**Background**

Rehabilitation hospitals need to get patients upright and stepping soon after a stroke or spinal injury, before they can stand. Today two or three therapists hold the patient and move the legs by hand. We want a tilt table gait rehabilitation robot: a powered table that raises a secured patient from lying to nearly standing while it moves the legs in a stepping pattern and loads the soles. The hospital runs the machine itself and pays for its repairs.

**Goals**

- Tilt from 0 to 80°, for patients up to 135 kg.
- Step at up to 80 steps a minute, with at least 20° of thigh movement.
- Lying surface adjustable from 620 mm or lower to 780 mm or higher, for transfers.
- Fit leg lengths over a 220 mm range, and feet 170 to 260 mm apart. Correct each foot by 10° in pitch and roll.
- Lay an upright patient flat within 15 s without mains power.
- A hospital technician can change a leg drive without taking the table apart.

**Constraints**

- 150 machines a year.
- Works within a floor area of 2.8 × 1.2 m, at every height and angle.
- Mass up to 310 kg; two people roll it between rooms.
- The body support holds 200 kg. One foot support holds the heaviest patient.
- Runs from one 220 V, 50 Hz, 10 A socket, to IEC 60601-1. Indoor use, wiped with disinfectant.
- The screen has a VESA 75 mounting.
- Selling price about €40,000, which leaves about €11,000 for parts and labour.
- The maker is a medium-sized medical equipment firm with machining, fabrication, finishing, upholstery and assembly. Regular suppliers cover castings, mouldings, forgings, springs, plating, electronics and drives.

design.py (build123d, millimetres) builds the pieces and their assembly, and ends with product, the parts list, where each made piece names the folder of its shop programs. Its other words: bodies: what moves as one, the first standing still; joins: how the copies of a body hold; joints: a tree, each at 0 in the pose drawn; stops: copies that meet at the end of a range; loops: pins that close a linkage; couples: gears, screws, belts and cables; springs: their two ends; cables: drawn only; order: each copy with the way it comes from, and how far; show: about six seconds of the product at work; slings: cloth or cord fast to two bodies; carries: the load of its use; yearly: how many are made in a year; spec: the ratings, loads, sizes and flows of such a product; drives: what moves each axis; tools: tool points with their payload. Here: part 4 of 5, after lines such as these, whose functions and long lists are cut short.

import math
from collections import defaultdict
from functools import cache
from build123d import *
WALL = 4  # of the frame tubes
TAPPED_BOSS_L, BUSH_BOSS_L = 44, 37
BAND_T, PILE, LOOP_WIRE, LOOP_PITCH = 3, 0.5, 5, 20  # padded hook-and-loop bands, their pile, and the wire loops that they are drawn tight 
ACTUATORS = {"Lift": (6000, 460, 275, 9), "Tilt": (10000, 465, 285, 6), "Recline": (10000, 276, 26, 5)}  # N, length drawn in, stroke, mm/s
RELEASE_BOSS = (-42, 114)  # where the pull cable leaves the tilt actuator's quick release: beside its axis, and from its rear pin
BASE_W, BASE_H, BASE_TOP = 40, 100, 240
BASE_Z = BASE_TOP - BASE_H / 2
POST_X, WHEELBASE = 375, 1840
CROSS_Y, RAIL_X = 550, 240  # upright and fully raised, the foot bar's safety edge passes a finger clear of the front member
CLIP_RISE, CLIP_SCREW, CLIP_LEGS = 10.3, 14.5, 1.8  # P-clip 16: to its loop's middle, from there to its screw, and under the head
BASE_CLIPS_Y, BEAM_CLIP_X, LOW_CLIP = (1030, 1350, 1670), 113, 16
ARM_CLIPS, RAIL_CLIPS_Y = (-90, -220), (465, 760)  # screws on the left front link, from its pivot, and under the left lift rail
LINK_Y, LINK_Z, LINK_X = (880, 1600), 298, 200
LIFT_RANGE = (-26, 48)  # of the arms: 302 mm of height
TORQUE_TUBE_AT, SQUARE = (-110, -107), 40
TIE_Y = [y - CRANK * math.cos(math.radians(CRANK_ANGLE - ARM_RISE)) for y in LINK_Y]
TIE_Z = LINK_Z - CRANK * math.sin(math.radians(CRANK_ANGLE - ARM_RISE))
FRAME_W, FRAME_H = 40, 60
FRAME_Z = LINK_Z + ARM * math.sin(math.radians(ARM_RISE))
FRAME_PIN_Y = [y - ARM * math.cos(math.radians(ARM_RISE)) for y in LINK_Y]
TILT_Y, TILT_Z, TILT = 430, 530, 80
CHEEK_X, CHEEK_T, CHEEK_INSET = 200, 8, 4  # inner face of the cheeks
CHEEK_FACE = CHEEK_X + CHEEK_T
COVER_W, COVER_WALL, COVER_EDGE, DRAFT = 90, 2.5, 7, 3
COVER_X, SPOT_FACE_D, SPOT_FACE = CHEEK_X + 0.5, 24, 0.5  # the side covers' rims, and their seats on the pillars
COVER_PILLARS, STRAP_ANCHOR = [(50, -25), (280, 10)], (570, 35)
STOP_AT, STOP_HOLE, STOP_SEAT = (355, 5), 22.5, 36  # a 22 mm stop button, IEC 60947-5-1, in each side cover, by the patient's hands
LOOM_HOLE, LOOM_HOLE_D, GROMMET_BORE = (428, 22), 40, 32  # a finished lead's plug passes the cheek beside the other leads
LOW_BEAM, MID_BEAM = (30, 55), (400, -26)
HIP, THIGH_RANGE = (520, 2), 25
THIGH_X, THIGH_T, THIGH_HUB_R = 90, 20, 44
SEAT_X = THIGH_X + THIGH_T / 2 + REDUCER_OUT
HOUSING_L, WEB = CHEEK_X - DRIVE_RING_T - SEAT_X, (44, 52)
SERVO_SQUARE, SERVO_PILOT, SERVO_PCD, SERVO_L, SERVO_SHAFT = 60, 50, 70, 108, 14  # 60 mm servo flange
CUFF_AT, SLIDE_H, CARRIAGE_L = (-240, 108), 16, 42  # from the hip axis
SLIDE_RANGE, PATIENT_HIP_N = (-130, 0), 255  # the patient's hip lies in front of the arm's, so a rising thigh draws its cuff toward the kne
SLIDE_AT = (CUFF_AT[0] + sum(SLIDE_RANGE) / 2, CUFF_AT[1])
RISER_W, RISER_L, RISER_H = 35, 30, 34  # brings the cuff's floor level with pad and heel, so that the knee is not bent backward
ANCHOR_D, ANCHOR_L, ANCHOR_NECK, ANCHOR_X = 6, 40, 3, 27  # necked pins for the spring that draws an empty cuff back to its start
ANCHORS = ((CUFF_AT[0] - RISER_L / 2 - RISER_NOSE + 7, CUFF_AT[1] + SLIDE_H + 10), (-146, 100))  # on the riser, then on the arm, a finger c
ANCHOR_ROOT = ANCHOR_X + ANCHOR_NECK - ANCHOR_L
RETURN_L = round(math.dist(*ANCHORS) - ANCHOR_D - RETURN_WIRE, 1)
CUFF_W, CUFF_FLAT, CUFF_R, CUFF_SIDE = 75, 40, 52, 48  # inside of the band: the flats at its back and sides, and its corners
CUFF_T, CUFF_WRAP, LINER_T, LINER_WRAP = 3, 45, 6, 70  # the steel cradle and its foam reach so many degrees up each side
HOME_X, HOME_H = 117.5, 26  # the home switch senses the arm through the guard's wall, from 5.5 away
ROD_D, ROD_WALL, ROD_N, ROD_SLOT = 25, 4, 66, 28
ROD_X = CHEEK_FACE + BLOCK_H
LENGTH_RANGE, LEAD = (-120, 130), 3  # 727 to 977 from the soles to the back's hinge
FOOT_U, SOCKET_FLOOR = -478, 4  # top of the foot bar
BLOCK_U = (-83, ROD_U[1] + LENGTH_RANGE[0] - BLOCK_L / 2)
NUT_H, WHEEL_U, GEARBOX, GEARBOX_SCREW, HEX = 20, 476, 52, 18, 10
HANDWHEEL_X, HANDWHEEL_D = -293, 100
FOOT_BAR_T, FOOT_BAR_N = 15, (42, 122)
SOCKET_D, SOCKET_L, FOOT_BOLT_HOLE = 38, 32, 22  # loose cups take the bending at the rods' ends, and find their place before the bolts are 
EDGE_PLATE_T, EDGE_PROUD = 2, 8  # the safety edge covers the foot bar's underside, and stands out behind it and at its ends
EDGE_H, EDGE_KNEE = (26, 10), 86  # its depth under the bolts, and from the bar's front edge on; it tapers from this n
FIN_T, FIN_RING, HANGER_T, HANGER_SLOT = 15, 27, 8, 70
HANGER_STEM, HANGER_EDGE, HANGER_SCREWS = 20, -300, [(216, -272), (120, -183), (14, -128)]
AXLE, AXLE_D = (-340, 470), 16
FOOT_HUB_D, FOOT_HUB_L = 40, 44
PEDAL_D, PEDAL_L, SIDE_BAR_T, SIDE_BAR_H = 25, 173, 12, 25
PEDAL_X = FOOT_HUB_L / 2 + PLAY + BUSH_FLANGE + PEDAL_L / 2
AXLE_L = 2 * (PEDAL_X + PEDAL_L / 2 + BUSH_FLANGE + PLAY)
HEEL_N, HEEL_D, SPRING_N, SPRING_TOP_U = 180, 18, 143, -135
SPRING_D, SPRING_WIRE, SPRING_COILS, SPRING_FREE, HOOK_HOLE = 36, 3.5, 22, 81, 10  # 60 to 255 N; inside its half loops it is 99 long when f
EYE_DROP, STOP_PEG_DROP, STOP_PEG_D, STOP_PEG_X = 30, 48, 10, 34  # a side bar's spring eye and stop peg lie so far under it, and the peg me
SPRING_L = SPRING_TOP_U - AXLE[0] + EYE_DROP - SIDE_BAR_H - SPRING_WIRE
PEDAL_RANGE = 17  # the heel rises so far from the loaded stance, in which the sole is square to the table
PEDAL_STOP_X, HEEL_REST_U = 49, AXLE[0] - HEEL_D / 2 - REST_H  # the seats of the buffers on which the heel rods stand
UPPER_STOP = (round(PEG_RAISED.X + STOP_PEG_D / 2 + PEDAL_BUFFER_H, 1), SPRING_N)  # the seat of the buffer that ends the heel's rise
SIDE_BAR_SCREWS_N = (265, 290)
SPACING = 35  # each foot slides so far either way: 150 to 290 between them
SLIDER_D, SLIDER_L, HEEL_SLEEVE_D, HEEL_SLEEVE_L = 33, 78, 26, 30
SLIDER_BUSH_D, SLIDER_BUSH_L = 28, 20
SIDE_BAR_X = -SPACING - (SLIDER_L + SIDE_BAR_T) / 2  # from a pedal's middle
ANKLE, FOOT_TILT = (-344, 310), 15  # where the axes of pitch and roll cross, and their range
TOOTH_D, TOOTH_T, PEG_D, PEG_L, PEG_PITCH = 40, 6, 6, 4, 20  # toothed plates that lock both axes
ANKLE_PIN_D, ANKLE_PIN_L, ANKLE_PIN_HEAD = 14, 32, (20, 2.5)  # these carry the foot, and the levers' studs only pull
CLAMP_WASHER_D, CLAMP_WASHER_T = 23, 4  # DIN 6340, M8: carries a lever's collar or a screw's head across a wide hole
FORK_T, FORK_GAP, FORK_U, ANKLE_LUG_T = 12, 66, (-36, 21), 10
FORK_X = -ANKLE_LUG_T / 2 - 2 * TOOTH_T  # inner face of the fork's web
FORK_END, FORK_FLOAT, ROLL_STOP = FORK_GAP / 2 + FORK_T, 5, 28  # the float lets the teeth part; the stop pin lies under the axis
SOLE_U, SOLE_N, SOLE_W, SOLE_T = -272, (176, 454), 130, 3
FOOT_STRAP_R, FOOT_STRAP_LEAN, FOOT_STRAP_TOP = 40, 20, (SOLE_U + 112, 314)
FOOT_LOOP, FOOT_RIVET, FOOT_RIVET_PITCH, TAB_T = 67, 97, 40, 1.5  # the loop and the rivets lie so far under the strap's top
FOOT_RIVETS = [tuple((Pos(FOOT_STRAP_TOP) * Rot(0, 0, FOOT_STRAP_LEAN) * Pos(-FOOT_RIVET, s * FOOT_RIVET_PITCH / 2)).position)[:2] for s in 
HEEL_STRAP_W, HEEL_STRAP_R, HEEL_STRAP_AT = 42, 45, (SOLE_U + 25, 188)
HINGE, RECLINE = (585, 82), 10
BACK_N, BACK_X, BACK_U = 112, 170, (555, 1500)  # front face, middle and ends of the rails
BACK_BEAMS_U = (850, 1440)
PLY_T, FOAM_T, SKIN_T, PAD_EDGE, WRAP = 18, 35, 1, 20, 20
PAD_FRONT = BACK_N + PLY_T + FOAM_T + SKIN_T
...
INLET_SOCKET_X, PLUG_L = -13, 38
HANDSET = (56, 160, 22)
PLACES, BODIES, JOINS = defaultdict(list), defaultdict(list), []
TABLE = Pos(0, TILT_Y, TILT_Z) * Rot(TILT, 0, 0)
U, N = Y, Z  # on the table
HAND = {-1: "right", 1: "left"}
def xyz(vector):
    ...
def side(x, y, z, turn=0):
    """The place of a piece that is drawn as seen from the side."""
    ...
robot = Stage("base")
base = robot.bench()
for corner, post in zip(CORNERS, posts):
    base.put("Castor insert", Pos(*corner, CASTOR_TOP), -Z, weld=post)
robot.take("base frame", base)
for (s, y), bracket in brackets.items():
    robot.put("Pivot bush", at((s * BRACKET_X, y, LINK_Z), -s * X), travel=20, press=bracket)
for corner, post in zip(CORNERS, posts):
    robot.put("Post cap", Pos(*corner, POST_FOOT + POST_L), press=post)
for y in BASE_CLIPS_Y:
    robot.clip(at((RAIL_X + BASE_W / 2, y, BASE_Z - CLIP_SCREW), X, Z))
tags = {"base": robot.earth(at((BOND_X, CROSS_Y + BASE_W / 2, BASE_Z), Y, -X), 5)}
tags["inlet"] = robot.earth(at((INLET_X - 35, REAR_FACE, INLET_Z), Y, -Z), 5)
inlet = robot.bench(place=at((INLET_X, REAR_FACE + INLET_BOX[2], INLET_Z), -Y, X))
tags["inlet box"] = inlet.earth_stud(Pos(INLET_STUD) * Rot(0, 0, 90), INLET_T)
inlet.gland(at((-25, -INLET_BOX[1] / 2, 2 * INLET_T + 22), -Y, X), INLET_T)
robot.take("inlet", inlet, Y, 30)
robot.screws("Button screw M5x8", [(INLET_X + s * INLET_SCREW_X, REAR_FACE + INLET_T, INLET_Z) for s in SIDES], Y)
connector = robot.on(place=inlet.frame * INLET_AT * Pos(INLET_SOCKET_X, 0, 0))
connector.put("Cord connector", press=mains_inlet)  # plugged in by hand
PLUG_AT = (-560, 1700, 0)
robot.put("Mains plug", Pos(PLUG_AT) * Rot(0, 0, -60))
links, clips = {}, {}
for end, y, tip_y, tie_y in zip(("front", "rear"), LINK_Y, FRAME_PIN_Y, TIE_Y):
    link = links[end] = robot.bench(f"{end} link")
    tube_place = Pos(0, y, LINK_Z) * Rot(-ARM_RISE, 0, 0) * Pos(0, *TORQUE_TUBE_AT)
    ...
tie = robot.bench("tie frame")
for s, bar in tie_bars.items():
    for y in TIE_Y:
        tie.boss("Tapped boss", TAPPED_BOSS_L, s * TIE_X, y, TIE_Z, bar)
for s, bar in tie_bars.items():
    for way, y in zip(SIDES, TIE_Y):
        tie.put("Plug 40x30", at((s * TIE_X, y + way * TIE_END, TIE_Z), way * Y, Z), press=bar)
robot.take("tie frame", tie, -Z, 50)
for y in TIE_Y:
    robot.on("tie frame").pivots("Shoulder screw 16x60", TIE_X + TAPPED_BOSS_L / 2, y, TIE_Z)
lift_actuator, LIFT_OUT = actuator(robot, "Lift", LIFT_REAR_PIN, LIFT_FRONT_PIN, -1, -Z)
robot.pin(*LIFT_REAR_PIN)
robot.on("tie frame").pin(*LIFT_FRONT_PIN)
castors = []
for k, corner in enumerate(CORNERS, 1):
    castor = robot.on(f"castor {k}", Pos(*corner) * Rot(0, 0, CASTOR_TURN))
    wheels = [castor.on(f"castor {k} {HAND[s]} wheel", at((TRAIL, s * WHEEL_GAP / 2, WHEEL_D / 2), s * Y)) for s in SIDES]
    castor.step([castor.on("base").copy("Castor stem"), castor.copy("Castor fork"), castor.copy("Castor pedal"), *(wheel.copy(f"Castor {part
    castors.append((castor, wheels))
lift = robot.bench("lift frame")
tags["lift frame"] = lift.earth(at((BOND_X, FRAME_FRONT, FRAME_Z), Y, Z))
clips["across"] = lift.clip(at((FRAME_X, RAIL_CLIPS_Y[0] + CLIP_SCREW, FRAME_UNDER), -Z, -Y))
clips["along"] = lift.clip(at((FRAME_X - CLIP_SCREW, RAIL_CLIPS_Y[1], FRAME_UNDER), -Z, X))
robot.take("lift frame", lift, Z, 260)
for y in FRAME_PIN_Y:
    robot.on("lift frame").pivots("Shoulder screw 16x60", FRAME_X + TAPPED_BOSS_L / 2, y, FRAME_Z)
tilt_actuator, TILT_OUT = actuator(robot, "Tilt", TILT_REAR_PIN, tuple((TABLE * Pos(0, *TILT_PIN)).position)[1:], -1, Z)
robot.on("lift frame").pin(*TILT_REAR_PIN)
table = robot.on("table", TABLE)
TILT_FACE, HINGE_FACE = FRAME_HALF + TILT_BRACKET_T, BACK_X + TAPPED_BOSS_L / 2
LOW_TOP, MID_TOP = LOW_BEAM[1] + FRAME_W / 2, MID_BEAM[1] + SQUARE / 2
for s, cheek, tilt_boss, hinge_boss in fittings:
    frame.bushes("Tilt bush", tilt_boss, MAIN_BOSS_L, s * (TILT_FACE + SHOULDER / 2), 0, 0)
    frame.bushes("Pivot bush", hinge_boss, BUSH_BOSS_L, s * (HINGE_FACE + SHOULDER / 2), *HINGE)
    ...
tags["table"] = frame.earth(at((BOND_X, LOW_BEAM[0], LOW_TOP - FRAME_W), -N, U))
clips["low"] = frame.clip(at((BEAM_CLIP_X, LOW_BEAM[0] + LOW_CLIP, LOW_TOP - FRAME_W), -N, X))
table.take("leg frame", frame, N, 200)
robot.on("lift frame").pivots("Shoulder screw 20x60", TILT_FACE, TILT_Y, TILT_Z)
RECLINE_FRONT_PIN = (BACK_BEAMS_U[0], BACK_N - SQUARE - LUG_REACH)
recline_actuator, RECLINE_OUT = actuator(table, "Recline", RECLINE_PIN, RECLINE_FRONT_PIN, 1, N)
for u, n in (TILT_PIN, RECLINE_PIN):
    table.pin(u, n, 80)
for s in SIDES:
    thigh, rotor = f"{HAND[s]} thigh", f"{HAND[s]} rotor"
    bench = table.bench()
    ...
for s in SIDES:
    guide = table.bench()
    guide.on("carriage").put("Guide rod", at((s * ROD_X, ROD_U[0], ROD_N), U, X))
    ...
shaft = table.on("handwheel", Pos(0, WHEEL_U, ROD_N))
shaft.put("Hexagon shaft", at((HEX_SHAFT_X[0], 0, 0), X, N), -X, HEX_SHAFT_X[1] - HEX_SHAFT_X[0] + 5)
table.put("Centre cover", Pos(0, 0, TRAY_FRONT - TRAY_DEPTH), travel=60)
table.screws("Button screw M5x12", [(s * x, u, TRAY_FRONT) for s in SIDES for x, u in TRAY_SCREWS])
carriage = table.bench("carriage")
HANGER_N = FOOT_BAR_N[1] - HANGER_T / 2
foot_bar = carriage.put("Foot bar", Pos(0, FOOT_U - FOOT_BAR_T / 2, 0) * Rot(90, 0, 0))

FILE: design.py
fin = carriage.put("Foot fin", side(0, 0, 0), U, weld=foot_bar)
hanger = carriage.put("Spring hanger", Pos(0, 0, HANGER_N), U, 150, weld=[foot_bar, fin])
carriage.put("Foot hub", at((-FOOT_HUB_L / 2, *AXLE), X, -U), travel=50, weld=fin)
for s in SIDES:
    carriage.put("Spring lug", side(s * PEDAL_X + SIDE_BAR_X, SPRING_TOP_U, SPRING_N), N, weld=hanger)
    carriage.put("Buffer lug", at((s * PEDAL_X + SIDE_BAR_X + STOP_PEG_X, UPPER_STOP[0] + HANGER_T / 2, UPPER_STOP[1]), -U, X), N, weld=hanger)
    carriage.put("Heel rest", at((0, HEEL_REST_U, HEEL_N), s * N, s * X), s * X, weld=fin)
carriage.put("Pedal axle", at((-AXLE_L / 2, *AXLE), X), travel=AXLE_L / 2 + 30)
carriage.screws("Set screw M8x12", [(HUB_SCREW_X, AXLE[0] - AXLE_D / 2 - 12, AXLE[1])], -U)
carriage.screws("Heel buffer", [(s * PEDAL_STOP_X, HEEL_REST_U, HEEL_N) for s in SIDES], U, 15)
carriage.screws("Pedal buffer", [(s * PEDAL_X + SIDE_BAR_X + STOP_PEG_X, *UPPER_STOP) for s in SIDES], -U, 15)
carriage.screws("Button screw M5x8", [(s * x, u, FOOT_BAR_N[1]) for s in SIDES for x, u in HANGER_SCREWS])
for s in SIDES:
    hand = HAND[s]
    pedal = table.bench(f"{hand} pedal", Pos(s * PEDAL_X, 0, 0))
    tube = pedal.put("Pedal tube", at((-PEDAL_L / 2, *AXLE), X))
    bar = pedal.put("Side bar", side(SIDE_BAR_X, *AXLE), -X, weld=tube)
    heel_rod = pedal.put("Heel rod", at((HEEL_ROD_X[0], AXLE[0], HEEL_N), X, N), -X, 160, weld=bar)
    mount = pedal.bench(f"{hand} slider")
    foot_arm = mount.put("Foot arm", at((0, AXLE[0] - SLIDER_D / 2, AXLE[1]), X, -U))
    slider = mount.put("Slider", at((-SLIDER_L / 2, *AXLE), X, N), U, weld=foot_arm)
    mount.put("Lever boss", Pos(0, AXLE[0], AXLE[1] + SLIDER_D / 2), weld=slider)
    mount.put("Heel sleeve", at((-HEEL_SLEEVE_L / 2, AXLE[0], HEEL_N), X), U, weld=foot_arm)
    mount.put("Heel lug", Pos(0, ANKLE[0], ANKLE[1] - FORK_END - FORK_FLOAT - ANKLE_LUG_T / 2), U, weld=foot_arm)
    toe_lug = mount.put("Toe lug", Pos(0, ANKLE[0], ANKLE[1] + FORK_END + 2 * TOOTH_T + ANKLE_LUG_T / 2), U, weld=foot_arm)
    for way in SIDES:
        mount.put("Slider bush", at((way * (SLIDER_L / 2 - SLIDER_BUSH_L), *AXLE), way * X), travel=25, press=slider)
    pedal.take(f"{hand} foot mount", mount, X, 135)
    pedal.put("Dowel 4x30", Pos(HEEL_STOP_X, AXLE[0], HEEL_N - 15), travel=35, press=heel_rod)
    pedal.bushes("Pivot bush", tube, PEDAL_L, 0, *AXLE)
    pedal.put("Dowel 10x50", at((SIDE_BAR_X - SIDE_BAR_T / 2, AXLE[0] - STOP_PEG_DROP, SPRING_N), X), travel=20, press=bar)
    pedal.screws("Button screw M5x8", [(SIDE_BAR_X - SIDE_BAR_T / 2, AXLE[0], n) for n in SIDE_BAR_SCREWS_N], -X)
    pedal.on(mount.body).lever("Spacing lever", at((0, AXLE[0], AXLE[1] + PEDAL_D / 2 + LEVERS[6][0]), N, X), 20)
    carriage.take(f"{hand} pedal", pedal, s * X, 190, turn={"at": table.point(0, *AXLE), "axis": xyz(X), "angle": 10})  # with the heel raised
    carriage.put("Axle washer", at((s * AXLE_L / 2, *AXLE), s * X), travel=10)
    carriage.screws("Button screw M6x12", [(s * (AXLE_L / 2 + 1.5), *AXLE)], s * X)
    carriage.put("Heel spring", at((s * PEDAL_X + SIDE_BAR_X, AXLE[0] - EYE_DROP + (SIDE_BAR_H + SPRING_WIRE) / 2, SPRING_N), U), N)

    fork = table.bench(f"{hand} ankle", Pos(s * PEDAL_X, *ANKLE))
    web = fork.put("Fork web", at((FORK_X - FORK_T / 2, 0, 0), -X, N))
    fork_ends = [fork.put("Fork end", Pos(0, 0, way * (FORK_END - FORK_T / 2)), way * N, weld=web) for way in SIDES]
    JOINS.append([fork.tooth_plates(Pos(0, 0, FORK_END), fork_ends[1], mount.body), toe_lug, "press"])
    carriage.take(f"{hand} fork", fork, path=[-(PEG_L + 0.5) * N, 80 * U])
    ankle = carriage.on(fork.body, Pos(s * PEDAL_X, *ANKLE))
    for way, fork_end in zip(SIDES, fork_ends):
        ankle.put("Ankle pin", at((0, 0, way * FORK_GAP / 2), way * N), -way * N, ANKLE_PIN_L + 1, press=fork_end)
    ankle.put("Ankle pin", at((FORK_X - FORK_T, 0, 0), X), -X, ANKLE_PIN_L + 1, press=web)
    pitch_plate = ankle.tooth_plates(at((FORK_X, 0, 0), X, N), web, f"{hand} sole")
    ankle.put("Dowel 5x30", Pos(0, -ROLL_STOP, FORK_GAP / 2), travel=38, press=fork_ends[1])
    ankle.ankle_lock(Pos(0, 0, FORK_END + 2 * TOOTH_T + ANKLE_LUG_T))

    sole = table.bench(f"{hand} sole", Pos(s * PEDAL_X, 0, 0))
    footplate = sole.put("Footplate", at((0, SOLE_U - SOLE_T, 0), U, -X))
    sole.put("Sole lug", at((0, *ANKLE), -X, N), -U, weld=footplate, press=pitch_plate)
    sole.put("Heel strap", Pos(0, *HEEL_STRAP_AT), U, 60)
    instep = sole.on(place=Pos(0, *FOOT_STRAP_TOP) * Rot(FOOT_STRAP_LEAN, 0, 0) * at((0, 0, 0), -U, s * X))
    strap_loop = instep.put("Strap loop", at((SOLE_W / 2 + 2 * BAND_T, 0, FOOT_LOOP), X, Z))
    instep.thread("Loop tab", at((SOLE_W / 2, 0, FOOT_RIVET), X, -Z), tie=strap_loop)
    instep.thread("Foot strap", tie=strap_loop)
    sole.rivets(SOLE_T + 2 * BAND_T, [at((way * (SOLE_W / 2 - SOLE_T - BAND_T), *point), way * X) for way in SIDES for point in FOOT_RIVETS], footplate)
    carriage.take(f"{hand} footplate", sole, path=[ANKLE_LUG_T * X, 100 * U])
    ankle.ankle_lock(at((ANKLE_LUG_T / 2, 0, 0), X, -N))
for s in SIDES:
    table.on("carriage").put("Rod socket", at((s * ROD_X, FOOT_U, ROD_N), U), -U, SOCKET_L)
table.take("foot carriage", carriage, N, 200)
table.on("carriage").screws("Foot bar bolt M20x40", [(x, FOOT_U - FOOT_BAR_T, n) for x, n in FOOT_BOLTS], -U)
safety_edge = table.on("carriage", at((0, FOOT_U - FOOT_BAR_T, 0), -U, X))
edge_rail = safety_edge.copy("Edge rail")
safety_edge.step([edge_rail, safety_edge.copy("Safety edge", glue=edge_rail)], travel=20)
safety_edge.screws("Button screw M5x12", [(*p, EDGE_PLATE_T) for p in EDGE_HOLES], travel=EDGE_H[0] + 12)

# The back section: frame, strap bar, pad and electrics.
back = table.bench("back")
BACK_REAR = BACK_N - FRAME_H
back_beams = [back.put("Back beam", Pos(0, BACK_BEAMS_U[0], BACK_N - SQUARE / 2))]
back.lugs("Wide lug", *RECLINE_FRONT_PIN, 180, back_beams[0])
back_rails = [back.put(piece, side(s * BACK_X, 0, HINGE[1]), s * X, weld=back_beams[0]) for s, piece in zip(SIDES, ("Back rail", "Left back rail"))]
back.put("Head beam", Pos(0, BACK_BEAMS_U[1], BACK_N - SQUARE / 2), N, 50, weld=back_rails)
for s, rail in zip(SIDES, back_rails):
    back.boss("Tapped boss", TAPPED_BOSS_L, s * BACK_X, *HINGE, rail)
    back.put("Rail end", at((s * BACK_X, BACK_U[1], HINGE[1]), U, -X), weld=rail)
bulkhead = back.on(place=at((0, GLAND_PLATE_U - GLAND_PLATE_T / 2, 0), -U, X))
bulkhead.put("Gland plate", Pos(0, 0, -GLAND_PLATE_T / 2), -Y, 70, weld=back_rails)
for s, rail in zip(SIDES, back_rails):
    back.put("Plug 60x40", at((s * BACK_X, BACK_U[0], HINGE[1]), -U, N), press=rail)
bulkhead.gland(Pos(GLAND_AT), GLAND_PLATE_T)
for kind, code, point in SOCKETS.values():
    bulkhead.put(f"{kind} socket {code}", Pos(point), travel=18)
    bulkhead.put(f"Socket nut M{SOCKET_THREAD[kind]}", at((*point, -GLAND_PLATE_T), -Z, Y), travel=15)
bar = back.bench()
strap_bar = bar.put("Strap bar", at((-BAR_L / 2, *BAR), X))
for s in SIDES:
    bar.put("Bar standoff", side(s * BACK_X, STANDOFF_FOOT, STANDOFF_N), -N, weld=strap_bar)
for s in SIDES:
    bar.put("Bar cap", at((s * BAR_L / 2, *BAR), s * X), press=strap_bar)
back.take("strap bar", bar, U, 170)
STANDOFF_SCREWS = [(s * BACK_X, u) for s in SIDES for u in STANDOFF_SCREWS_U]
back.screws("Clamp washer", [(*p, BACK_REAR) for p in STANDOFF_SCREWS], -N, 10)
back.screws("Cap screw M8x25", [(*p, BACK_REAR - CLAMP_WASHER_T) for p in STANDOFF_SCREWS], -N)
back.screws("Set screw M6x30", [(s * BACK_X, BACK_U[1] + RAIL_END_T / 2, STANDOFF_N + STANDOFF_D / 2 + 30) for s in SIDES])
release_handle = back.on(place=at((BACK_X + FRAME_W / 2, RELEASE_U, HINGE[1]), X, -N))
release_handle.step([release_handle.copy("Release handle"), release_handle.copy("Release lever")])
release_handle.screws("Button screw M5x12", [(x, y, RELEASE_FOOT) for x, y in grid((0, 0), *RELEASE_SCREWS)])
pad = back.bench(place=Pos(0, 0, BACK_N))
pad_board = pad.put("Pad board")
pad.step([pad.copy("Tee nut", Pos(x, u, PLY_T - 1.5), press=pad_board) for x, u in PAD_SCREWS], Z, 15)
pad_nose = pad.put("Pad nose", way=-Y, glue=pad_board)
pad_foam = pad.put("Pad foam", glue=[pad_board, pad_nose])
pad_cover = pad.put("Pad cover", travel=60, glue=pad_foam)
pad.put("Pad hem", way=-Z, sew=pad_cover, glue=pad_board)
back.take("pad", pad, N, 80)
back.screws("Cap screw M6x20", [(x, u, BACK_N - WALL) for x, u in PAD_SCREWS], -N, FRAME_H + 20)

electrics = back.bench()
FACE, BEHIND = CHASSIS_N, CHASSIS_N + CHASSIS_T


def on_chassis(x, u, height=0):
    return at((x, u, FACE - height), -N, -X)


electrics.put("Chassis", Pos(0, 0, FACE + CHASSIS_T / 2))
for piece, centre in (("Servo supply", SUPPLY_48_AT), ("Actuator supply", SUPPLY_24_AT), ("Logic supply", SUPPLY_12_AT), ("Control box", CONTROL_BOX_AT),
                      *(("Servo driver", c) for c in DRIVERS_AT), *(("Contactor", c) for c in CONTACTORS_AT), ("Terminal block", TERMINALS_AT)):
    electrics.put(piece, on_chassis(*centre))
electrics.screws("Cap screw M4x8", [(*p, BEHIND) for p in SUPPLY_48_HOLES])
electrics.screws("Cap screw M3x8", [(*p, BEHIND) for p in SUPPLY_12_HOLES])
electrics.screws("Button screw M4x8", [(*p, FACE - 3) for p in FLANGE_HOLES], -N)
tags["chassis"] = electrics.earth(on_chassis(*EARTH_STUD))
electrics.step([electrics.copy("Board standoff", on_chassis(*p)) for p in grid(BOARD_AT, *BOARD_HOLES)], -N, 15)
electrics.screws("Cap screw M3x8", [(*p, BEHIND) for p in grid(BOARD_AT, *BOARD_HOLES)])
electrics.put("Controller board", on_chassis(*BOARD_AT, BOARD_RISE))
electrics.screws("Cap screw M3x6", [(*p, FACE - BOARD_RISE - BOARD_T) for p in grid(BOARD_AT, *BOARD_HOLES)], -N)
back.take("electrics", electrics, -N, 80)
back.screws("Button screw M4x8", [(*p, FACE) for p in CHASSIS_SCREWS], -N)
table.take("back section", back, N, 120)
back = table.on("back")
back.pivots("Shoulder screw 16x60", HINGE_FACE, *HINGE)
back.pin(*RECLINE_FRONT_PIN)
plugs = back.on(place=TABLE.inverse() * bulkhead.frame)
for kind, code, (x, n) in sorted(SOCKETS.values(), key=lambda socket: -socket[2][1]):  # from behind, the deepest row first; the middle one goes round the recline actuator
    plugs.steps.append({"put": [plugs.copy(f"{kind} plug {code}", Pos(x, n))], "path": [plugs.way(move) for move in (25 * Z, *[50 * X] * (x == 0), -130 * Y)]})

shell = back.bench()
shell.put("Back cover", SHELL)
tags["back cover"] = shell.earth_stud(SHELL * Pos(SHELL_STUD), SHELL_T)
back.take("back cover", shell, -N, 170)
back.screws("Button screw M4x6", [(s * BACK_X, u, BACK_REAR - SHELL_T) for s in SIDES for u in SHELL_SCREWS_U], -N)

# Side covers with their stop buttons, handwheel, cuffs.
for s, piece in zip(SIDES, ("Right cover", "Left cover")):
    cover = table.bench()
    cover.put(piece, side(s * COVER_X, 0, 0))
    stop = cover.on(place=at((s * (COVER_X + COVER_W), *STOP_AT), s * X, N))
    stop.step([stop.copy("Stop body"), stop.copy("Stop button")], Z, 50)
    stop.put("Stop nut", at((0, 0, SPOT_FACE - COVER_WALL), -Z), travel=50)
    table.take(piece.lower(), cover, s * X, 120)
    table.screws("Button screw M5x12", [(s * (COVER_X + COVER_W), u, n) for u, n in COVER_PILLARS], s * X)
wheel = shaft.on(place=at((HANDWHEEL_X, 0, 0), -X, -N))
wheel.put("Handwheel")
wheel.screws("Set screw M5x6", [(0, HEX / 2 + 6, 6)], Y)
for s in SIDES:
    cuff = table.on(f"{HAND[s]} cuff", Pos(s * THIGH_X, HIP[0] + CUFF_AT[0], HIP[1] + CUFF_AT[1] + SLIDE_H))
    cradle = cuff.bench(place=Pos(0, 0, RISER_H) * Rot(0, 0, 90 - 90 * s))  # the loop lies on the outer side
    cuff_shell = cradle.put("Cuff shell")
    band = cradle.put("Cuff band", Pos(0, 0, CUFF_T))
    cradle.rivets(CUFF_T + BAND_T, [Pos(point) for point in CUFF_RIVETS], cuff_shell)
    cradle.put("Cuff liner", Pos(0, 0, CUFF_T + BAND_T), Y, 80, glue=band)
    cradle.thread("Strap loop", at((CUFF_FLAT / 2 + CUFF_R + 2 * BAND_T, 0, CUFF_T + BAND_T + CUFF_R + CUFF_SIDE / 2), X, Z), linked=band)
    riser = cuff.bench()
    cuff_riser = riser.put("Cuff riser")
    riser.put("Anchor pin", at((s * ANCHOR_ROOT, *RISER_PIN), s * X), travel=30, press=cuff_riser)
    cuff.take(f"{HAND[s]} riser", riser, Z, 40)
    cuff.take(f"{HAND[s]} cuff", cradle, Z, 40)
    cuff.screws("Cap screw M3x40", [(*p, RISER_H + CUFF_T) for p in CARRIAGE_HOLES])
    pull = Vector(0, *ANCHORS[1]) - Vector(0, *ANCHORS[0])
    spring = table.on(f"{HAND[s]} thigh", Pos(s * THIGH_X, *HIP) * at((s * ANCHOR_X, *ANCHORS[0]), pull, s * X))
    spring.put("Cuff spring", Pos(0, 0, (pull.length - RETURN_L) / 2), X, 18)

# The harness is sewn aside. It opens at the belt's three buckles and the four red ones, and each strap is drawn tight round its adjuster's bar.
harness = back.bench()
belts = {s: harness.put(piece, Pos(0, sum(BELT_U) / 2, PAD_FRONT + WEB_T + BELT_T * (s > 0)), U, 170) for s, piece in zip(SIDES, ("Chest belt", "Left chest belt"))}
for du in (-50, 0, 50):
    row = harness.on(place=Pos(0, sum(BELT_U) / 2 + du, CHEST_N))
    belt_buckle = row.put("Belt buckle")
    for s in SIDES:
        end = row.on(place=at((s * (BELT_BAR_X + LEAD_IN), 0, 0), N, -s * X))
        end.rivets(WEB_T, strip_end(*belt_strap_sheet()), end.thread("Belt strap", sew=belts[s], tie=belt_buckle))
hip_straps, chest_buckles = {}, {}
for s in SIDES:
    hand = HAND[s].capitalize()
    hip = harness.on(place=Pos(s * GROIN_AT[0], GROIN_AT[1], 0) * Rot(0, 0, 90 - s * (90 - GROIN_TURN)))
    chest = harness.on(place=at((s * STRAP_X, BUCKLE_U, CHEST_N), N, U))
    chest_buckles[s], adjuster = chest.buckle()
    front = chest.thread("Front strap", Pos(-BUCKLE_BAR_X - LEAD_IN, 0, 0), sew=belts[s], tie=adjuster)
    chest.on(place=Pos(-BUCKLE_BAR_X - LEAD_IN, 0, 0)).rivets(WEB_T, strip_end(*front_strap_sheet()), front)
    groin = hip.thread("Groin strap", Pos(0, 0, PAD_FRONT), sew=front)
    hip.thread("Hip pad", Pos(0, 0, CHEST_N - GROIN_T - BELT_T), sew=groin)  # to its outer end only
    hip_straps[s] = harness.thread(f"{hand} hip strap", side_strap_place(s, HIP_STRAP_AT, HIP_SLANT), sew=front)
    harness.thread(f"{hand} chest strap", side_strap_place(s, CHEST_STRAP_AT, CHEST_SLANT), sew=[front, hip_straps[s]])
    bar = hip.on(place=Pos(GROIN_BAR, 0, CHEST_N + WEB_T))
    buckle = bar.on(place=Rot(0, 0, s * GROIN_SLANT[s]) * Pos(BUCKLE_BAR_X, -s * GROIN_SLANT[s] / 12, 0))
    frame, adjuster = buckle.buckle()
    tab = buckle.on(place=at((BUCKLE_BAR_X + LEAD_IN, 0, 0), Z, -X))
    tab.rivets(2 * WEB_T, [Pos(point) for point in TAB_RIVETS], tab.thread("Buckle tab", sew=front, tie=frame))
    tail = bar.thread(f"{hand} groin tail", Pos(-LEAD_IN, 0, 0), sew=groin, tie=adjuster)
    bar.on(place=Pos(-LEAD_IN, 0, 0)).rivets(WEB_T, strip_end(*groin_tail_sheet(s)), tail)
back.take("harness", harness, N, 300)
# The suspension straps, sewn on with the rest, are passed over the bar with their buckles open. A cam buckle is slid on each hip strap, and bolted to the table's side.
for s in SIDES:
    back.thread("Suspension strap", at((s * STRAP_X, BUCKLE_U + BUCKLE_BAR_X + LEAD_IN, CHEST_N), N, U), sew=belts[s], tie=[chest_buckles[s], strap_bar])
    anchor = table.on(place=at((s * ANCHOR_FACE, *STRAP_ANCHOR), s * X, (0, *polar(1, 90 - HIP_SLANT))))
    anchor.put("Cam buckle", way=-X, travel=150, clamp=hip_straps[s])
    anchor.screws("Button screw M8x16", [(0, 0, 3)])

# The screen and its post.
mast = robot.bench()
MAST_FACE = -POST_X - BASE_W / 2 - MAST_PLATE_T
post = mast.put("Screen post", Pos(MAST_X, MAST_Y, MAST_Z[0]))
mast.put("Post plate", side(MAST_FACE + MAST_PLATE_T / 2, MAST_Y, BASE_Z), X, weld=post)
for z, way in zip(MAST_Z, (-Z, Z)):
    mast.put("Mast cap", at((MAST_X, MAST_Y, z), way), press=post)
mast.put("Cable eye", at((MAST_X + MAST_D / 2, MAST_Y, RING_Z), X, Z))
robot.take("screen post", mast, -X, 60)
robot.screws("Cap screw M8x60", [(MAST_FACE, MAST_Y + dy, BASE_Z + dz) for dy, dz in MAST_BOLTS], -X)
for piece, dx in (("Washer M8", 0), ("Lock nut M8", 1.6)):
    robot.step([robot.copy(piece, at((BASE_W / 2 - POST_X + dx, MAST_Y + dy, BASE_Z + dz), X)) for dy, dz in MAST_BOLTS], X, 20)
SCREEN_HINGE, SCREEN_FACING = (MAST_X, MAST_Y, SCREEN_HINGE_Z), Vector(0, *polar(1, 180 - SCREEN_LEAN))
bracket = robot.bench("screen", at(SCREEN_HINGE, SCREEN_FACING, X))
screen_plate = bracket.put("Screen plate", Pos(SCREEN_SHIFT, 0, SCREEN_REACH + VESA_T / 2))
for s in SIDES:
    bracket.put("Screen ear", at((s * (MAST_D + VESA_T) / 2, 0, 0), X, -Y), -Z, weld=screen_plate)
screen = bracket.on(place=Pos(SCREEN_SHIFT, 0, SCREEN_REACH + VESA_T))
screen.step([screen.copy("Screen case"), screen.copy("Screen glass"), screen.copy("Screen button", Pos(0, -(SCREEN[1] + SCREEN_GLASS[1]) / 4, SCREEN[2]))])
screen.screws("Cap screw M4x10", [(x, y, -VESA_T) for x, y in grid((0, 0), VESA, VESA)], -Z)
robot.take("screen", bracket, SCREEN_FACING, 60)
robot.put("Dowel 5x50", at(Vector(SCREEN_HINGE) - (25, 0, SCREEN_STOP), X), travel=55, press=post)
robot.screws("Cap screw M8x60", [Vector(SCREEN_HINGE) - (MAST_D / 2 + VESA_T) * X], -X)
robot.put("Lock nut M8", at(Vector(SCREEN_HINGE) + (MAST_D / 2 + VESA_T) * X, X), travel=15)

handset = robot.on("screen", bracket.frame * at((SCREEN_SHIFT + HANDSET_X, 0, SCREEN_REACH), -Z, -X))
handset.put("Handset", magnet=screen_plate)
ferrite = robot.on(place=at((-446, 108, 744), (30, -24, -6)))
ferrite.put("Ferrite", travel=10)


# ---------------------------------------------------------------- how it moves
def hinge(name, on, moves, point, axis, limits=None, **more):
    return {"name": name, "type": "hinge", "on": on, "moves": moves, "at": xyz(point), "axis": xyz(axis), **({"range": list(limits)} if limits else {}), **more}


def slide(name, on, moves, point, axis, limits, **more):
    return {**hinge(name, on, moves, point, axis, limits, **more), "type": "slide"}


def loop(a, b, point):
    return {"between": [a, b], "at": xyz(point), "axis": xyz(X)}


ALONG, OUT = table.way(U), table.way(N)
# Hinges that close a loop have no range of their own: they go as far as the loop takes them.
# Leg length is set lying down. The control box counts the actuators' pulses and raises the lift as the table tilts; a long leg needs up to 120 more.
# Whatever the count, what lies under the foot bar, its bolts or its tongue meets the safety edge first, which stops the lift's lowering and the tilt's rising.
JOINTS = [
    hinge("lift", "base", "front link", (0, LINK_Y[0], LINK_Z), -X, LIFT_RANGE, after={"tilt": -TILT}),
    hinge("rear link", "base", "rear link", (0, LINK_Y[1], LINK_Z), -X),
    hinge("lift frame", "front link", "lift frame", (0, FRAME_PIN_Y[0], FRAME_Z), X),
    hinge("tie frame", "front link", "tie frame", (0, TIE_Y[0], TIE_Z), X),
    hinge("tilt", "lift frame", "table", (0, TILT_Y, TILT_Z), X, (-TILT, 0)),
    hinge("recline", "table", "back", table.point(0, *HINGE), -X, (0, RECLINE)),
    hinge("handwheel", "table", "handwheel", table.point(0, WHEEL_U, ROD_N), X),
    slide("leg length", "table", "carriage", table.point(ROD_X, BLOCK_U[0], ROD_N), ALONG, LENGTH_RANGE, after={"tilt": -TILT}, holds_by=["Lead nut-1", "Lead screw-1"]),
    hinge("screen", "base", "screen", SCREEN_HINGE, X, [SCREEN_LEAN - lean for lean in SCREEN_LEANS[::-1]], holds_by=["Screen ear-1", "Screen post-1"]),
]
for castor, wheels in castors:
    JOINTS += [hinge(castor.body, "base", castor.body, castor.point(0, 0, CASTOR_TOP - 20), Z), *(hinge(wheel.body, castor.body, wheel.body, wheel.point(0, 0, 0), wheel.way(Z)) for wheel in wheels)]
LOOPS = [loop("lift frame", "rear link", (0, FRAME_PIN_Y[1], FRAME_Z)), loop("tie frame", "rear link", (0, TIE_Y[1], TIE_Z))]
COUPLES, SPRINGS, STOPS, DRIVES = [], [], [], []
# An actuator's lever changes as it moves: lift 1,060 to 1,340 N m, tilt 1,580 upright and 1,930 flat, recline 1,370 to 1,460. Each is rated where its load is greatest
for name, housing, out, on, to, torque, speed in (("Lift", lift_actuator, LIFT_OUT, "base", "tie frame", 1060, 2.3), ("Tilt", tilt_actuator, TILT_OUT, "lift frame", "table", 1920, 1.7),
                                                  ("Recline", recline_actuator, RECLINE_OUT, "table", "back", 1370, 2)):
    _, retracted, stroke, _ = ACTUATORS[name]
    rod = f"{name.lower()} rod"
    JOINTS += [hinge(housing.body, on, housing.body, housing.point(0, 0, 0), X),
               slide(rod, housing.body, rod, housing.point(0, 0, retracted), housing.way(Z), (round(-out, 1), round(stroke - out, 1)))]
    LOOPS.append(loop(rod, to, housing.point(0, 0, retracted + out)))
    unit = [f"{name} actuator tube-1", f"{name} actuator rod-1"]
    DRIVES.append({"joint": name.lower(), "by": unit, "rated": torque, "peak": torque, "speed": speed, "brake": True})
    next(joint for joint in JOINTS if joint["name"] == name.lower())["holds_by"] = unit  # worm and screw lock themselves
for k, s in enumerate(SIDES, 1):
    hand, x = HAND[s], s * PEDAL_X
    thigh, pedal, hip, eye = f"{hand} thigh", f"{hand} pedal", table.point(s * THIGH_X, *HIP), x + SIDE_BAR_X
    JOINTS += [
        hinge(thigh, "table", thigh, hip, -X, (0, THIGH_RANGE), holds_by=[f"Reducer housing-{k}", f"Reducer output-{k}"]),  # by friction, and only the empty arm: without power a leg settles
        hinge(f"{hand} rotor", "table", f"{hand} rotor", hip, -X),
        slide(f"{hand} cuff", thigh, f"{hand} cuff", table.point(s * THIGH_X, HIP[0] + SLIDE_AT[0], HIP[1] + SLIDE_AT[1]), ALONG, SLIDE_RANGE),
        hinge(f"{hand} screw", "table", f"{hand} screw", table.point(s * ROD_X, WHEEL_U, ROD_N), ALONG),
        hinge(pedal, "carriage", pedal, table.point(x, *AXLE), -X, (-PEDAL_RANGE, 0)),
        slide(f"{hand} spacing", pedal, f"{hand} slider", table.point(x, *AXLE), X, (-SPACING, SPACING), holds_by=[f"Spacing lever stud-{k}", f"Pedal tube-{k}"]),
        hinge(f"{hand} foot roll", f"{hand} slider", f"{hand} ankle", table.point(x, *ANKLE), OUT, (-FOOT_TILT, FOOT_TILT), holds_by=[f"{half} tooth plate-{2 * k - 1}" for half in ("Fixed", "Turning")]),
        hinge(f"{hand} foot pitch", f"{hand} ankle", f"{hand} sole", table.point(x, *ANKLE), X, (-FOOT_TILT, FOOT_TILT), holds_by=[f"{half} tooth plate-{2 * k}" for half in ("Fixed", "Turning")]),
    ]
    COUPLES += [{"follows": f"{hand} rotor", "drive": thigh, "ratio": -80, "between": [f"Reducer input-{k}", f"Reducer output-{k}"], "unit": True},
                {"follows": f"{hand} screw", "drive": "handwheel", "ratio": 1, "between": [f"Lead screw-{k}", f"Gearbox sleeve-{k}"], "unit": True}]
    for piece, length, ends in (("Heel spring", SPRING_L, (pedal, "carriage")), ("Cuff spring", RETURN_L, (f"{hand} cuff", thigh))):
        start, end = (xyz((PLACES[piece][k - 1] * Pos(0, 0, z)).position) for z in (0, length))
        SPRINGS.append({"copy": f"{piece}-{k}", "from": [ends[0], start], "to": [ends[1], end]})
    STOPS += [{"joint": f"{hand} cuff", "at": SLIDE_RANGE[end], "between": [f"Cuff carriage-{k}", f"Dowel 5x24-{2 * k - 1 + end}"]} for end in (0, 1)]
    STOPS += [{"joint": f"{hand} foot roll", "at": way * FOOT_TILT, "between": [f"Dowel 5x30-{k}", f"Toe lug-{k}"]} for way in SIDES]
    STOPS += [{"joint": f"{hand} foot pitch", "at": way * FOOT_TILT, "between": [f"Sole lug-{k}", f"Fork end-{2 * k - (way < 0)}"]} for way in SIDES]
    STOPS += [{"joint": pedal, "at": -PEDAL_RANGE, "between": [f"Dowel 10x50-{k}", f"Pedal buffer-{k}"]},
              {"joint": pedal, "at": 0, "between": [f"Heel rod-{k}", f"Heel buffer-{k}"]},
              {"joint": f"{hand} spacing", "at": -SPACING, "between": [f"Slider-{k}", f"Side bar-{k}"]},
              {"joint": f"{hand} spacing", "at": SPACING, "between": [f"Heel sleeve-{k}", f"Dowel 4x30-{k}"]}]
    DRIVES.append({"joint": thigh, "by": [f"Servo motor-{k}", f"Servo shaft-{k}"], "rated": 63, "peak": 137, "speed": 225})
COUPLES.append({"follows": "leg length", "drive": "right screw", "ratio": LEAD / 360, "between": ["Lead nut-1", "Lead screw-1"], "unit": True})
STOPS += [{"joint": "leg length", "at": LENGTH_RANGE[0], "between": ["Lead nut-1", "Guide bush-2"]}, {"joint": "leg length", "at": LENGTH_RANGE[1], "between": ["Lead nut-1", "Lead screw-1"]}]


# ---------------------------------------------------------------- wiring
def cable(d, finish, *runs):
    """Each run is a stage and points in its frame."""
    spots = [(stage.body, Vector(stage.point(*point))) for stage, *points in runs for point in points]
    steps = [(b[1] - a[1]) for a, b in zip(spots, spots[1:])]
    ways = [steps[0], *(a / a.length**2 + b / b.length**2 for a, b in zip(steps, steps[1:])), steps[-1]]
    return {"d": d, "finish": finish, "through": [[body, xyz(point), xyz(way.normalized())] for (body, point), way in zip(spots, ways)]}


def through(clip, way, dx=0, dz=0):
    return clips[clip], (dx, -12 * way, dz), (dx, 12 * way, dz)


def up_the_link(k):
    """Clipped to the left base rail, the front link and the lift rail, with a bow round each pivot; k is its place in the clips."""
    x, z = RAIL_X + BASE_W / 2 + CLIP_RISE + k, BASE_Z - CLIP_SCREW
    return ((robot, *((x, y + dy, z) for y in BASE_CLIPS_Y[::-1] for dy in (15, -15)), (x, 950, 205), (x - 4, 885, 290)), (robot.on("front link"), (246 + k, 848, 318)),
            *(through(("link", at_x), -1, 0, k) for at_x in ARM_CLIPS), (robot.on("front link"), (240 + k, 620, 422)),
            (robot.on("lift frame"), (240 + k, 560, 415), (218 + k, 498 - k, 394)), through("across", 1, k), (robot.on("lift frame"), (118 - k, 470, 410)))


def up_the_table(dx, dz):
    """Clipped to both beams of the leg section, outside the arm's guard."""
    x = BEAM_CLIP_X + 1.7 * dx
    return through("low", -1, dx, dz), (table, (x + 3, 130, 10 - dz), (x + 7, 300, -48 - dz)), through(("mid", 1), 1, -dx, dz), (table, (x + 9, 490, -66 - dz), (x + 4, 600, -68 - dz))


def over_the_pivot(dx, dz):
    """Through the tilt axis, so that it keeps its length."""
    x = BEAM_CLIP_X + 1.7 * dx
    return (robot.on("lift frame"), (x, 436, 470)), (table, (x, -8, 10)), *up_the_table(dx, dz)


def plug(name):
    """The end of a lead, in its plug on the gland plate."""
    *_, point = SOCKETS[name]
    return bulkhead, (*point, PLUG_L + 10), (*point, PLUG_L)


def servo_plug(s, k):
    x, u = s * (SEAT_X + WEB[1] - SERVO_PLUGS[k]), HIP[0] - SERVO_SQUARE / 2 - 1.5
    return table, (x, u, HIP[1]), (x, u - 12, HIP[1])


def through_the_cheek(s, du, dn):
    return table, *((s * x, LOOM_HOLE[0] + du, LOOM_HOLE[1] + dn) for x in (CHEEK_FACE + 2, CHEEK_X - 4))


def earth_lead(start, end, *runs):
    return cable(2.5, EARTH, (tags[start], (0, -17, 3), (0, -28, 6)), *runs, (tags[end], (0, -28, 6), (0, -17, 3)))


def terminal(centre, height, dx=0, du=0):
    return Vector(centre[0] + dx, centre[1] + du, FACE - height)


def board_plug(name):
    return terminal(BOARD_AT, BOARD_RISE + BOARD_T, -BOARD_PLUGS[name][0], BOARD_PLUGS[name][1])


def above(end, toward, n):
    """Where a lead that runs at level n turns in to its terminal."""
    run = Vector(toward.X - end.X, toward.Y - end.Y)
    return Vector(end.X, end.Y, n) + run.normalized() * min(24, run.length / 3)


def link_up(d, finish, start, end, n):
    return cable(d, finish, (back, start, above(start, end, n), above(end, start, n), end))


def from_socket(name, d, end, n):
    *_, (x, level) = SOCKETS[name]
    bow = Vector(0.75 * x + 0.25 * end.X if x else 56, 850, n)  # beside the recline actuator
    return cable(d, LEAD_BLACK, (bulkhead, (x, level, -14), (x, level, -26)), (back, bow, above(end, bow, n), end))


def coiled(*points, r=6, pitch=9):
    """Points of a coiled cord whose middle runs through these."""
    middle = Edge.make_spline([Vector(point) for point in points])
    count = 4 * round(middle.length / pitch)
    return [(middle.location_at(k / count, frame_method=FrameMethod.CORRECTED) * Pos(polar(r, 90 * k))).position for k in range(count + 1)]


def hank(k):
    """One turn of the handset's spare lead, which hangs by the post."""
    return (-436, 196 + 6 * k, 606), (-466, 196 + 6 * k, 590 - 4 * k), (-496 + 6 * k, 196 + 6 * k, 548), (-474 + 4 * k, 198 + 6 * k, 526), (-442, 200 + 6 * k, 552), (-424, 201 + 6 * k, 586)


LEAD_BLACK, LEAD_GREY, LEAD_RED, EARTH = "black rubber", "#b9b7b0 plastic", "#c0281e plastic", "#7fae2c plastic"
HANK, POST_BRANCH, LOOM_END = (MAST_X + 8, MAST_Y + 30, 600), (-418, 190, 120), (-100, 624, -62)  # where leads leave the screen's spiral wrap
LOOM_SAG = [(-375, 486, 335), (-407, 480, 236), (-412, 436, 134), (-415, 333, 40), (-420, 255, 25)]
SERVICE_LOOP = [(230, 348, 12), (224, 322, 28), (222, 296, 4), (222, 312, -32), (226, 362, -34), (234, 398, -8), (230, 416, 18)]  # 280 of stop lead, so that a side cover comes off and lies aside wired
SCREEN_EDGE = -SCREEN[1] / 2 - 14
SCREEN_SLACK = [[(-420, y, 578), (-442, y, 566), (-464, y, 592)] for y in (189, 183, 177)]  # a bight in each of the screen's leads, beside the hank, lets it lean right back
FIRST, SECOND = CONTACTORS_AT
# 220 V, 3.5 A: plug, inlet (two-pole switch, 5 A fuse), terminal block, and from there the three medical supplies. Nothing else carries mains, and the switch turns everything off.
# 48 V, 12.5 A: servo supply, one pole of each contactor in series, both servo drivers (12 A, set to 20 A peak, the reducer's 137 N m); each feeds its motor and reads its encoder.
# 24 V, 10 A: actuator supply, the other pole of each contactor in series, control box; from there lift, tilt and recline one at a time, the handset and the safety edge.
# 12 V, 4.2 A: logic supply, controller board; from there the screen (2.1 A) on a 3 A fuse, and the logic, both home switches and the contactors' coils (0.6 A) on a 1 A fuse.
# Stop: each coil runs through one contact of each stop button, so either button cuts all five drives. The board reads the mirror contacts, and waits for a new start.
# Lowering without power, or with a stop latched: the red handle frees the tilt actuator by a Bowden cable; pulled back by that handle, the table sinks flat in about 10 s.
# Signals: CAN from the board to the drivers, serial lines to the screen and the control box, Hall pulses from each actuator to the control box.
# Earth: inlet, its box and the base; from there the front link, the lift frame and the leg section; by the mains lead, terminal block, chassis and back cover.
CABLES = [
    cable(7, LEAD_GREY, (robot.on(place=Pos(PLUG_AT) * Rot(0, 0, -60)), (0, 0, 12), (70, 0, 5)),
          (robot, (-400, 1500, 4), (-320, 1450, 4), (-280, 1500, 4), (-322, 1530, 6), (-350, 1460, 12), (-330, 1385, 4), (-275, 1278, 4), (-190, 1215, 4), (-90, 1290, 4), (-60, 1600, 4), (-70, 1950, 4), (-110, 2050, 60), (-125, 2030, 160)),
          (connector, (0, 0, 54))),
    cable(2.5, EARTH, (inlet, (15, 7, 32), (4, 10, 36), (-6, 4, 44)), (tags["inlet"], (0, -17, 3))),
    cable(2.5, EARTH, (inlet, (15, 7, 32), (2, 12, 31), (-12, 12, 24), (-13, 9, 10)), (tags["inlet box"], (0, -17, 3))),
    earth_lead("base", "link", (robot, (95, CROSS_Y + 55, 105), (110, 650, 90)), (robot.on("front link"), (130, 690, 150), (135, 700, 235))),
    earth_lead("link", "lift frame", (robot.on("front link"), (125, 680, 300)), (robot.on("lift frame"), (80, FRAME_PIN_Y[0], FRAME_Z), (55, 500, 432), (48, 435, FRAME_Z))),
    earth_lead("lift frame", "table", (robot.on("lift frame"), (56, 425, 455)), (table, (58, 0, 0), (50, 22, 18))),
    earth_lead("back cover", "chassis", (back, (-20, 1010, -12), (-70, 985, -14), (-116, 1010, -6), (-120, 1044, 40))),
    cable(8, LEAD_BLACK, (inlet, (15, -3, 31), (-4, 2, 28), (-20, -8, 25), (-25, -26, 25), (-25, -50, 25), (-25, -62, 25)), (robot, (-140, 1885, 80), (100, 1885, 80), (240, 1870, 100), (268, 1800, 130)),
          *up_the_link(-3.5), *over_the_pivot(0, 4), (table, (108, 670, -48)), (bulkhead, *((*GLAND_AT, z) for z in (36, 20, -16))),
          (back, (95, 860, -24), (20, 990, -14), (-14, 1050, 8), terminal(TERMINALS_AT, 20, 20))),
    cable(6, LEAD_BLACK, (lift_actuator, (0, -35, 62), (0, -90, 52)), (robot, (150, 1850, 84), (225, 1852, 92), (272, 1790, 122)), *up_the_link(4), *over_the_pivot(4.8, -1.3), (table, (100, 646, -64)), (back, (64, 692, -28)), plug("lift")),
    cable(6, LEAD_BLACK, (tilt_actuator, (0, -35, 62), (0, -70, 66)), (robot.on("lift frame"), (120, 860, 372)), through("along", 1), (robot.on("lift frame"), (122, 660, 405), (104, 490, 420)),
          *over_the_pivot(-4.8, -1.3), (table, (90, 648, -50)), (back, (66, 686, 10)), plug("tilt")),
    cable(5, LEAD_BLACK, (tilt_actuator, (0, *RELEASE_BOSS), (0, RELEASE_BOSS[0], RELEASE_BOSS[1] + 40)), (robot.on("lift frame"), (50, 700, 436), (56, 540, 428), (68, 446, 452), (92, 416, 502)), *up_the_table(0, -5),  # the Bowden cable
          (back, (185, 720, -10), (208, 880, 60)), (release_handle, Vector(RELEASE_CABLE) - 40 * Y, RELEASE_CABLE)),
    cable(6, LEAD_BLACK, (recline_actuator, (0, 35, 94), (8, 54, 95), (28, 62, 96)), (back, (42, 664, 28), (10, 688, 60)), plug("recline")),
    *(cable(7, LEAD_BLACK, servo_plug(s, 0), (table, (s * 226, 460, 4), (s * 226, 446, 8), (s * 221, 434, 12)), through_the_cheek(s, -1, -8), (table, (s * 166, 444, -16), (s * 144, 482, -56), (s * 138, 530, -62), (s * 138, 600, -44)), (back, (s * 122, 672, 4)),
            plug(f"{HAND[s]} servo")) for s in SIDES),
    *(cable(5, LEAD_BLACK, servo_plug(s, 1), (table, (s * 254, 448, 18)), through_the_cheek(s, 7, 3), (table, (s * 174, 448, -8), (s * 160, 482, -56), (s * 154, 530, -62), (s * 154, 600, -44)), (back, (s * 140, 662, 16), (s * 126, 688, 56)),
            plug(f"{HAND[s]} encoder")) for s in SIDES),
    *(cable(3, LEAD_BLACK, (table, (s * (HOME_X + 15), MID_BEAM[0], MID_TOP + 8), (s * 148, 410, 4), (s * 146, 450, 28), (s * 138, 485, 55), (s * 130, 525, 66), (s * 96, 620, 58)),
            (back, (s * 52, 680, 68)), plug(f"{HAND[s]} home")) for s in SIDES),
    *(cable(4, LEAD_BLACK, (table, (s * (COVER_X + COVER_W - 47), *STOP_AT), *((s * x, u, n) for x, u, n in SERVICE_LOOP)), through_the_cheek(s, -6, 4),
            (table, (s * 170, 446, 34), (s * 152, 485, 55), (s * 140, 525, 66), (s * 120, 620, 58)), (back, (s * 90, 680, 68)), plug(f"{HAND[s]} stop")) for s in SIDES),
    cable(12, LEAD_BLACK, (table, LOOM_END, (-116, 570, -68), (-120, 490, -66)), through(("mid", -1), 1), (table, (-120, 220, -50), (-150, 115, -63), (-270, 100, -68), (-308, 41, -64)),
          (robot.on("lift frame"), (-340, 480, 450)), (robot, *(Edge.make_spline([Vector(point) for point in LOOM_SAG]) @ (k / 8) for k in range(9)), POST_BRANCH, (-415, 181, 300), HANK)),
    cable(2.5, LEAD_BLACK, (robot, *coiled(*LOOM_SAG, r=7.5, pitch=12))),
    *(cable(d, LEAD_BLACK, (table, LOOM_END, (x, 668, n)), plug(name)) for name, d, x, n in (("screen", 7, -96, -42), ("handset", 5, -72, -42), ("safety edge", 4, -74, -4))),
    cable(6, LEAD_GREY, (robot, HANK, *SCREEN_SLACK[0], (-468, 188, 680), (-462, 180, 750), (-470, 135, 770)),
          (screen, (SCREEN_PLUGS_X[2], SCREEN_EDGE - 25, SCREEN_PLUG_Z - 4), (SCREEN_PLUGS_X[2], SCREEN_EDGE, SCREEN_PLUG_Z))),
    cable(4, LEAD_BLACK, (robot, HANK, *SCREEN_SLACK[1], (-440, 182, 700), (-458, 140, 762), (-445, 105, 762), (-414, 75, 778)), (screen, (SCREEN_PLUGS_X[1], SCREEN_EDGE, SCREEN_PLUG_Z))),
    cable(5, "#27508f plastic", (robot, HANK, *SCREEN_SLACK[2], (-432, 186, 690), (-458, 145, 746)), (ferrite, (0, 0, -3), (0, 0, 13), (0, 0, 29)), (robot, (-402, 72, 746), (-390, 56, 775)),
          (screen, (SCREEN_PLUGS_X[0], SCREEN_EDGE, SCREEN_PLUG_Z))),
    cable(5, LEAD_GREY, (robot, HANK, *(point for k in range(6) for point in hank(k)), (-436, 226, 625), (-474, 200, 700), (-488, 150, 780)), (handset, (0, -HANDSET[1] / 2 - 25, 10), (0, -HANDSET[1] / 2, 10))),  # 1.7 m
    cable(4, LEAD_BLACK, (robot, POST_BRANCH, (-418, 150, 116), *coiled((-414, 118, 150), (-412, 90, 230), (-376, 72, 264), (-318, 100, 215), (-300, 190, 110))),
          (table.on("carriage"), (-286, -490, 44), (-246, -500, 8), (-206, -502, 12), (-200, -502, FOOT_BAR_N[0] - EDGE_PROUD))),
    *(from_socket(name, d, terminal(CONTROL_BOX_AT, 34, dx, -28), n) for name, d, dx, n in (("lift", 6, 36, -2), ("tilt", 6, 18, 4), ("recline", 6, 0, 14), ("safety edge", 4, -18, -4), ("handset", 5, -36, 2))),
    *(from_socket(f"{HAND[s]} {name}", d, terminal(DRIVERS_AT[s > 0], 34, dx + 14 * s, -28), n - 6 * s) for s in SIDES for name, d, dx, n in (("servo", 7, -16, 2), ("encoder", 5, 16, 8))),
    *(from_socket(name, d, board_plug(name), n) for name, d, n in (("screen", 7, -4), ("right stop", 4, 18), ("right home", 3, 12), ("left stop", 4, 28), ("left home", 3, 34))),
    link_up(6, LEAD_BLACK, terminal(TERMINALS_AT, 20, -6), terminal(SUPPLY_48_AT, 14, -30, -108), 22),
    link_up(6, LEAD_BLACK, terminal(TERMINALS_AT, 20, 8), terminal(SUPPLY_24_AT, 36, -40, -100), 12),
    cable(2.5, EARTH, (back, terminal(TERMINALS_AT, 20, -20), (-76, 1064, 36), (-102, 1058, 48)), (tags["chassis"], (0, -17, 3))),
    link_up(8, LEAD_RED, terminal(SUPPLY_48_AT, 14, 40, -108), terminal(FIRST, 46, -20, 26), 11),
    link_up(6, LEAD_RED, terminal(SUPPLY_24_AT, 48, 40, -92), terminal(FIRST, 46, 12, 20), 8),
    *(link_up(d, LEAD_RED, terminal(FIRST, 46, dx, -20), terminal(SECOND, 46, dx, 20), 8) for d, dx in ((8, -12), (6, 12))),
    *(link_up(7, LEAD_RED, terminal(SECOND, 46, -12, -20), terminal(centre, 34, 36, 26), n) for centre, n in zip(DRIVERS_AT, (4, 9))),
    link_up(6, LEAD_RED, terminal(SECOND, 46, 12, -20), terminal(CONTROL_BOX_AT, 34, -20, 20), 12),
    link_up(6, LEAD_BLACK, terminal(TERMINALS_AT, 20, -13, 8), terminal(SUPPLY_12_AT, 14, -32, -37), 34),
    link_up(5, LEAD_BLACK, terminal(SUPPLY_12_AT, 14, 30, -37), board_plug("supply"), 22),
    *(link_up(4, LEAD_BLACK, board_plug(name), terminal(centre, 46, 0, -24), 2) for name, centre in (("first coil", FIRST), ("second coil", SECOND))),
    link_up(4, LEAD_BLACK, board_plug("control box"), terminal(CONTROL_BOX_AT, 34, -28, -6), 18),
    link_up(4, LEAD_BLACK, board_plug("drivers"), terminal(DRIVERS_AT[0], 34, 30, 4), 24),
    link_up(4, LEAD_BLACK, terminal(DRIVERS_AT[0], 34, -36, 10), terminal(DRIVERS_AT[1], 34, -36, -10), 20),
]


# ---------------------------------------------------------------- materials and bought parts
STEEL, STRONG, SHEET, STAINLESS = "mild steel S235", "structural steel S355", "steel DC01", "stainless steel 304"
CREAM, WHITE, GREY, BLACK = "#e4dfd0 paint", "#efede8 plastic", "#6d747b paint", "black plastic"
MADE = {
    (STEEL, CREAM): ["Front member", "Screen leg", "Bolt sleeve", "Base leg", "Base rail", "Rear member", "Castor post", "Castor insert", "Torque tube", "Link arm", "Tie beam", "Tie bar",
                     "Left tie bar", "Lift beam", "Lift rail", "Drop post", "Drop brace", "Low beam", "Mid beam", "Side pillar", "Short pillar", "Long pillar", "Back beam", "Head beam",
                     "Back rail", "Left back rail", "Rail end", "Gland plate", "Screen post", "Post plate", "Screen plate", "Screen ear"],
    (STRONG, CREAM): ["Link bracket", "Actuator lug", "Wide lug", "Tapped boss", "Bush boss", "Crank plate", "Tilt bracket", "Spine plate", "Pin boss", "Cheek", "Tilt boss", "Foot bar",
                      "Cradle lug", "Tilt nut", "Anchor post", "Stop bar", "Foot fin", "Spring hanger", "Spring lug", "Buffer lug", "Heel rest", "Foot hub"],
    (STRONG, "chrome"): ["Pedal tube", "Side bar", "Heel rod", "Slider", "Lever boss", "Heel sleeve"],
    (STRONG, "grey steel"): ["Foot arm", "Heel lug", "Toe lug"],
    (STRONG, "zinc steel"): ["Fork web", "Fork end", "Rod socket"],
    (STRONG, GREY): ["Footplate", "Sole lug"],
    (STRONG, "black paint"): ["Cuff shell"],
    (SHEET, CREAM): ["Inlet box", "Back cover"],
    (STEEL, "zinc steel"): ["Chassis"],
    ("hardened shaft steel", "chrome"): ["Guide rod"],
    ("alloy steel 42CrMo4", "blackened steel"): ["Pedal axle"],
    ("steel C45", "blackened steel"): ["Input hub", "Hexagon shaft", "Ankle pin"],
    (STAINLESS, "chrome"): ["Strap bar", "Bar standoff"],
    ("spring steel", "blackened steel"): ["Heel spring", "Cuff spring"],
    ("aluminium 6061-T6", "aluminium"): ["Drive housing", "Drive ring", "Thigh arm", "Cuff riser"],
    ("ABS", WHITE): ["Left cover", "Right cover", "Centre cover", "Arm guard"],
    ("plywood", "beech"): ["Pad board"],
    ("foam", "#e6dfb8 plastic"): ["Pad foam", "Pad nose"],
    ("foam", BLACK): ["Cuff liner"],
    ("leather", "#a79f93 leather"): ["Pad cover", "Pad hem"],  # imitation leather
    ("fabric", "black fabric"): ["Cuff band", "Foot strap", "Chest belt", "Left chest belt", "Suspension strap", "Front strap", "Groin strap", "Hip pad", "Belt strap", "Buckle tab", "Loop tab", "Heel strap",
                                 *(f"{hand} {strap}" for strap in ("groin tail", "hip strap", "chest strap") for hand in ("Right", "Left"))],
    ("FR4", "green"): ["Controller board"],
}
PIECES = {name: {"folder": name.lower().replace(" ", "_"), "material": material, "finish": finish} for (material, finish), names in MADE.items() for name in names}
PIECES.update({name: {"bought": f"{standard} {name.split()[-1]}"} for name in PLACES
               for kind, standard in (("Cap screw", "ISO4762"), ("Button screw", "ISO7380"), ("Set screw", "ISO4026"), ("Foot bar bolt", "ISO4017"), ("Lock nut", "ISO10511"), ("Washer", "ISO7089"), ("Dowel", "ISO2338")) if name.startswith(kind)})


def thread(male, d, points, length, pitch=None):
    """Threads that run from each point along z."""
    return [{"male": male, "d": d, "pitch": pitch or PITCH[d], "from": xyz(p), "to": xyz(Vector(p) + Z * length)} for p in points]


def bought(name, *parts):
    """A unit as sold; each part is (piece, material, finish, grams) and its threads, if it has any."""
    for piece, material, finish, grams, *threads in parts:
        PIECES[piece] = {"bought": name, "material": material, "finish": finish, "grams": grams, **({"threads": threads[0]} if threads else {})}


ORIGIN = [(0, 0, 0)]
for d, length, grams in ((12, 50, 66), (12, 80, 93), (16, 35, 100), (16, 60, 140), (20, 60, 250)):
    m, thread_l, _, neck_l, *_ = SHOULDER_SCREWS[d]
    bought(f"shoulder screw {d} x {length}, M{m}, ISO 7379, 12.9, zinc flake", (f"Shoulder screw {d}x{length}", "alloy steel 12.9", "zinc flake steel", grams, thread(True, m, [(0, 0, -neck_l)], neck_l - thread_l)))
bought("flanged plain bush 16 x 18 x 12, flange 24, plastic", ("Pivot bush", "filled pa6 with solid lubricant", "dark grey plastic", 1.2))
bought("flanged plain bush 20 x 23 x 16.5, flange 30, plastic", ("Tilt bush", "filled pa6 with solid lubricant", "dark grey plastic", 3))
bought("plain bush 25 x 28 x 20, plastic", ("Slider bush", "filled pom with ptfe", "dark grey plastic", 3.6))
# The tube plugs' ribs stand half a millimetre over the bore; they are drawn as squeezed
for size, grams in (("40x30", 7), ("50x30", 9), ("60x40", 14)):
    bought(f"tube end plug for tube {size} x {WALL}", (f"Plug {size}", "polyethylene", BLACK, grams))
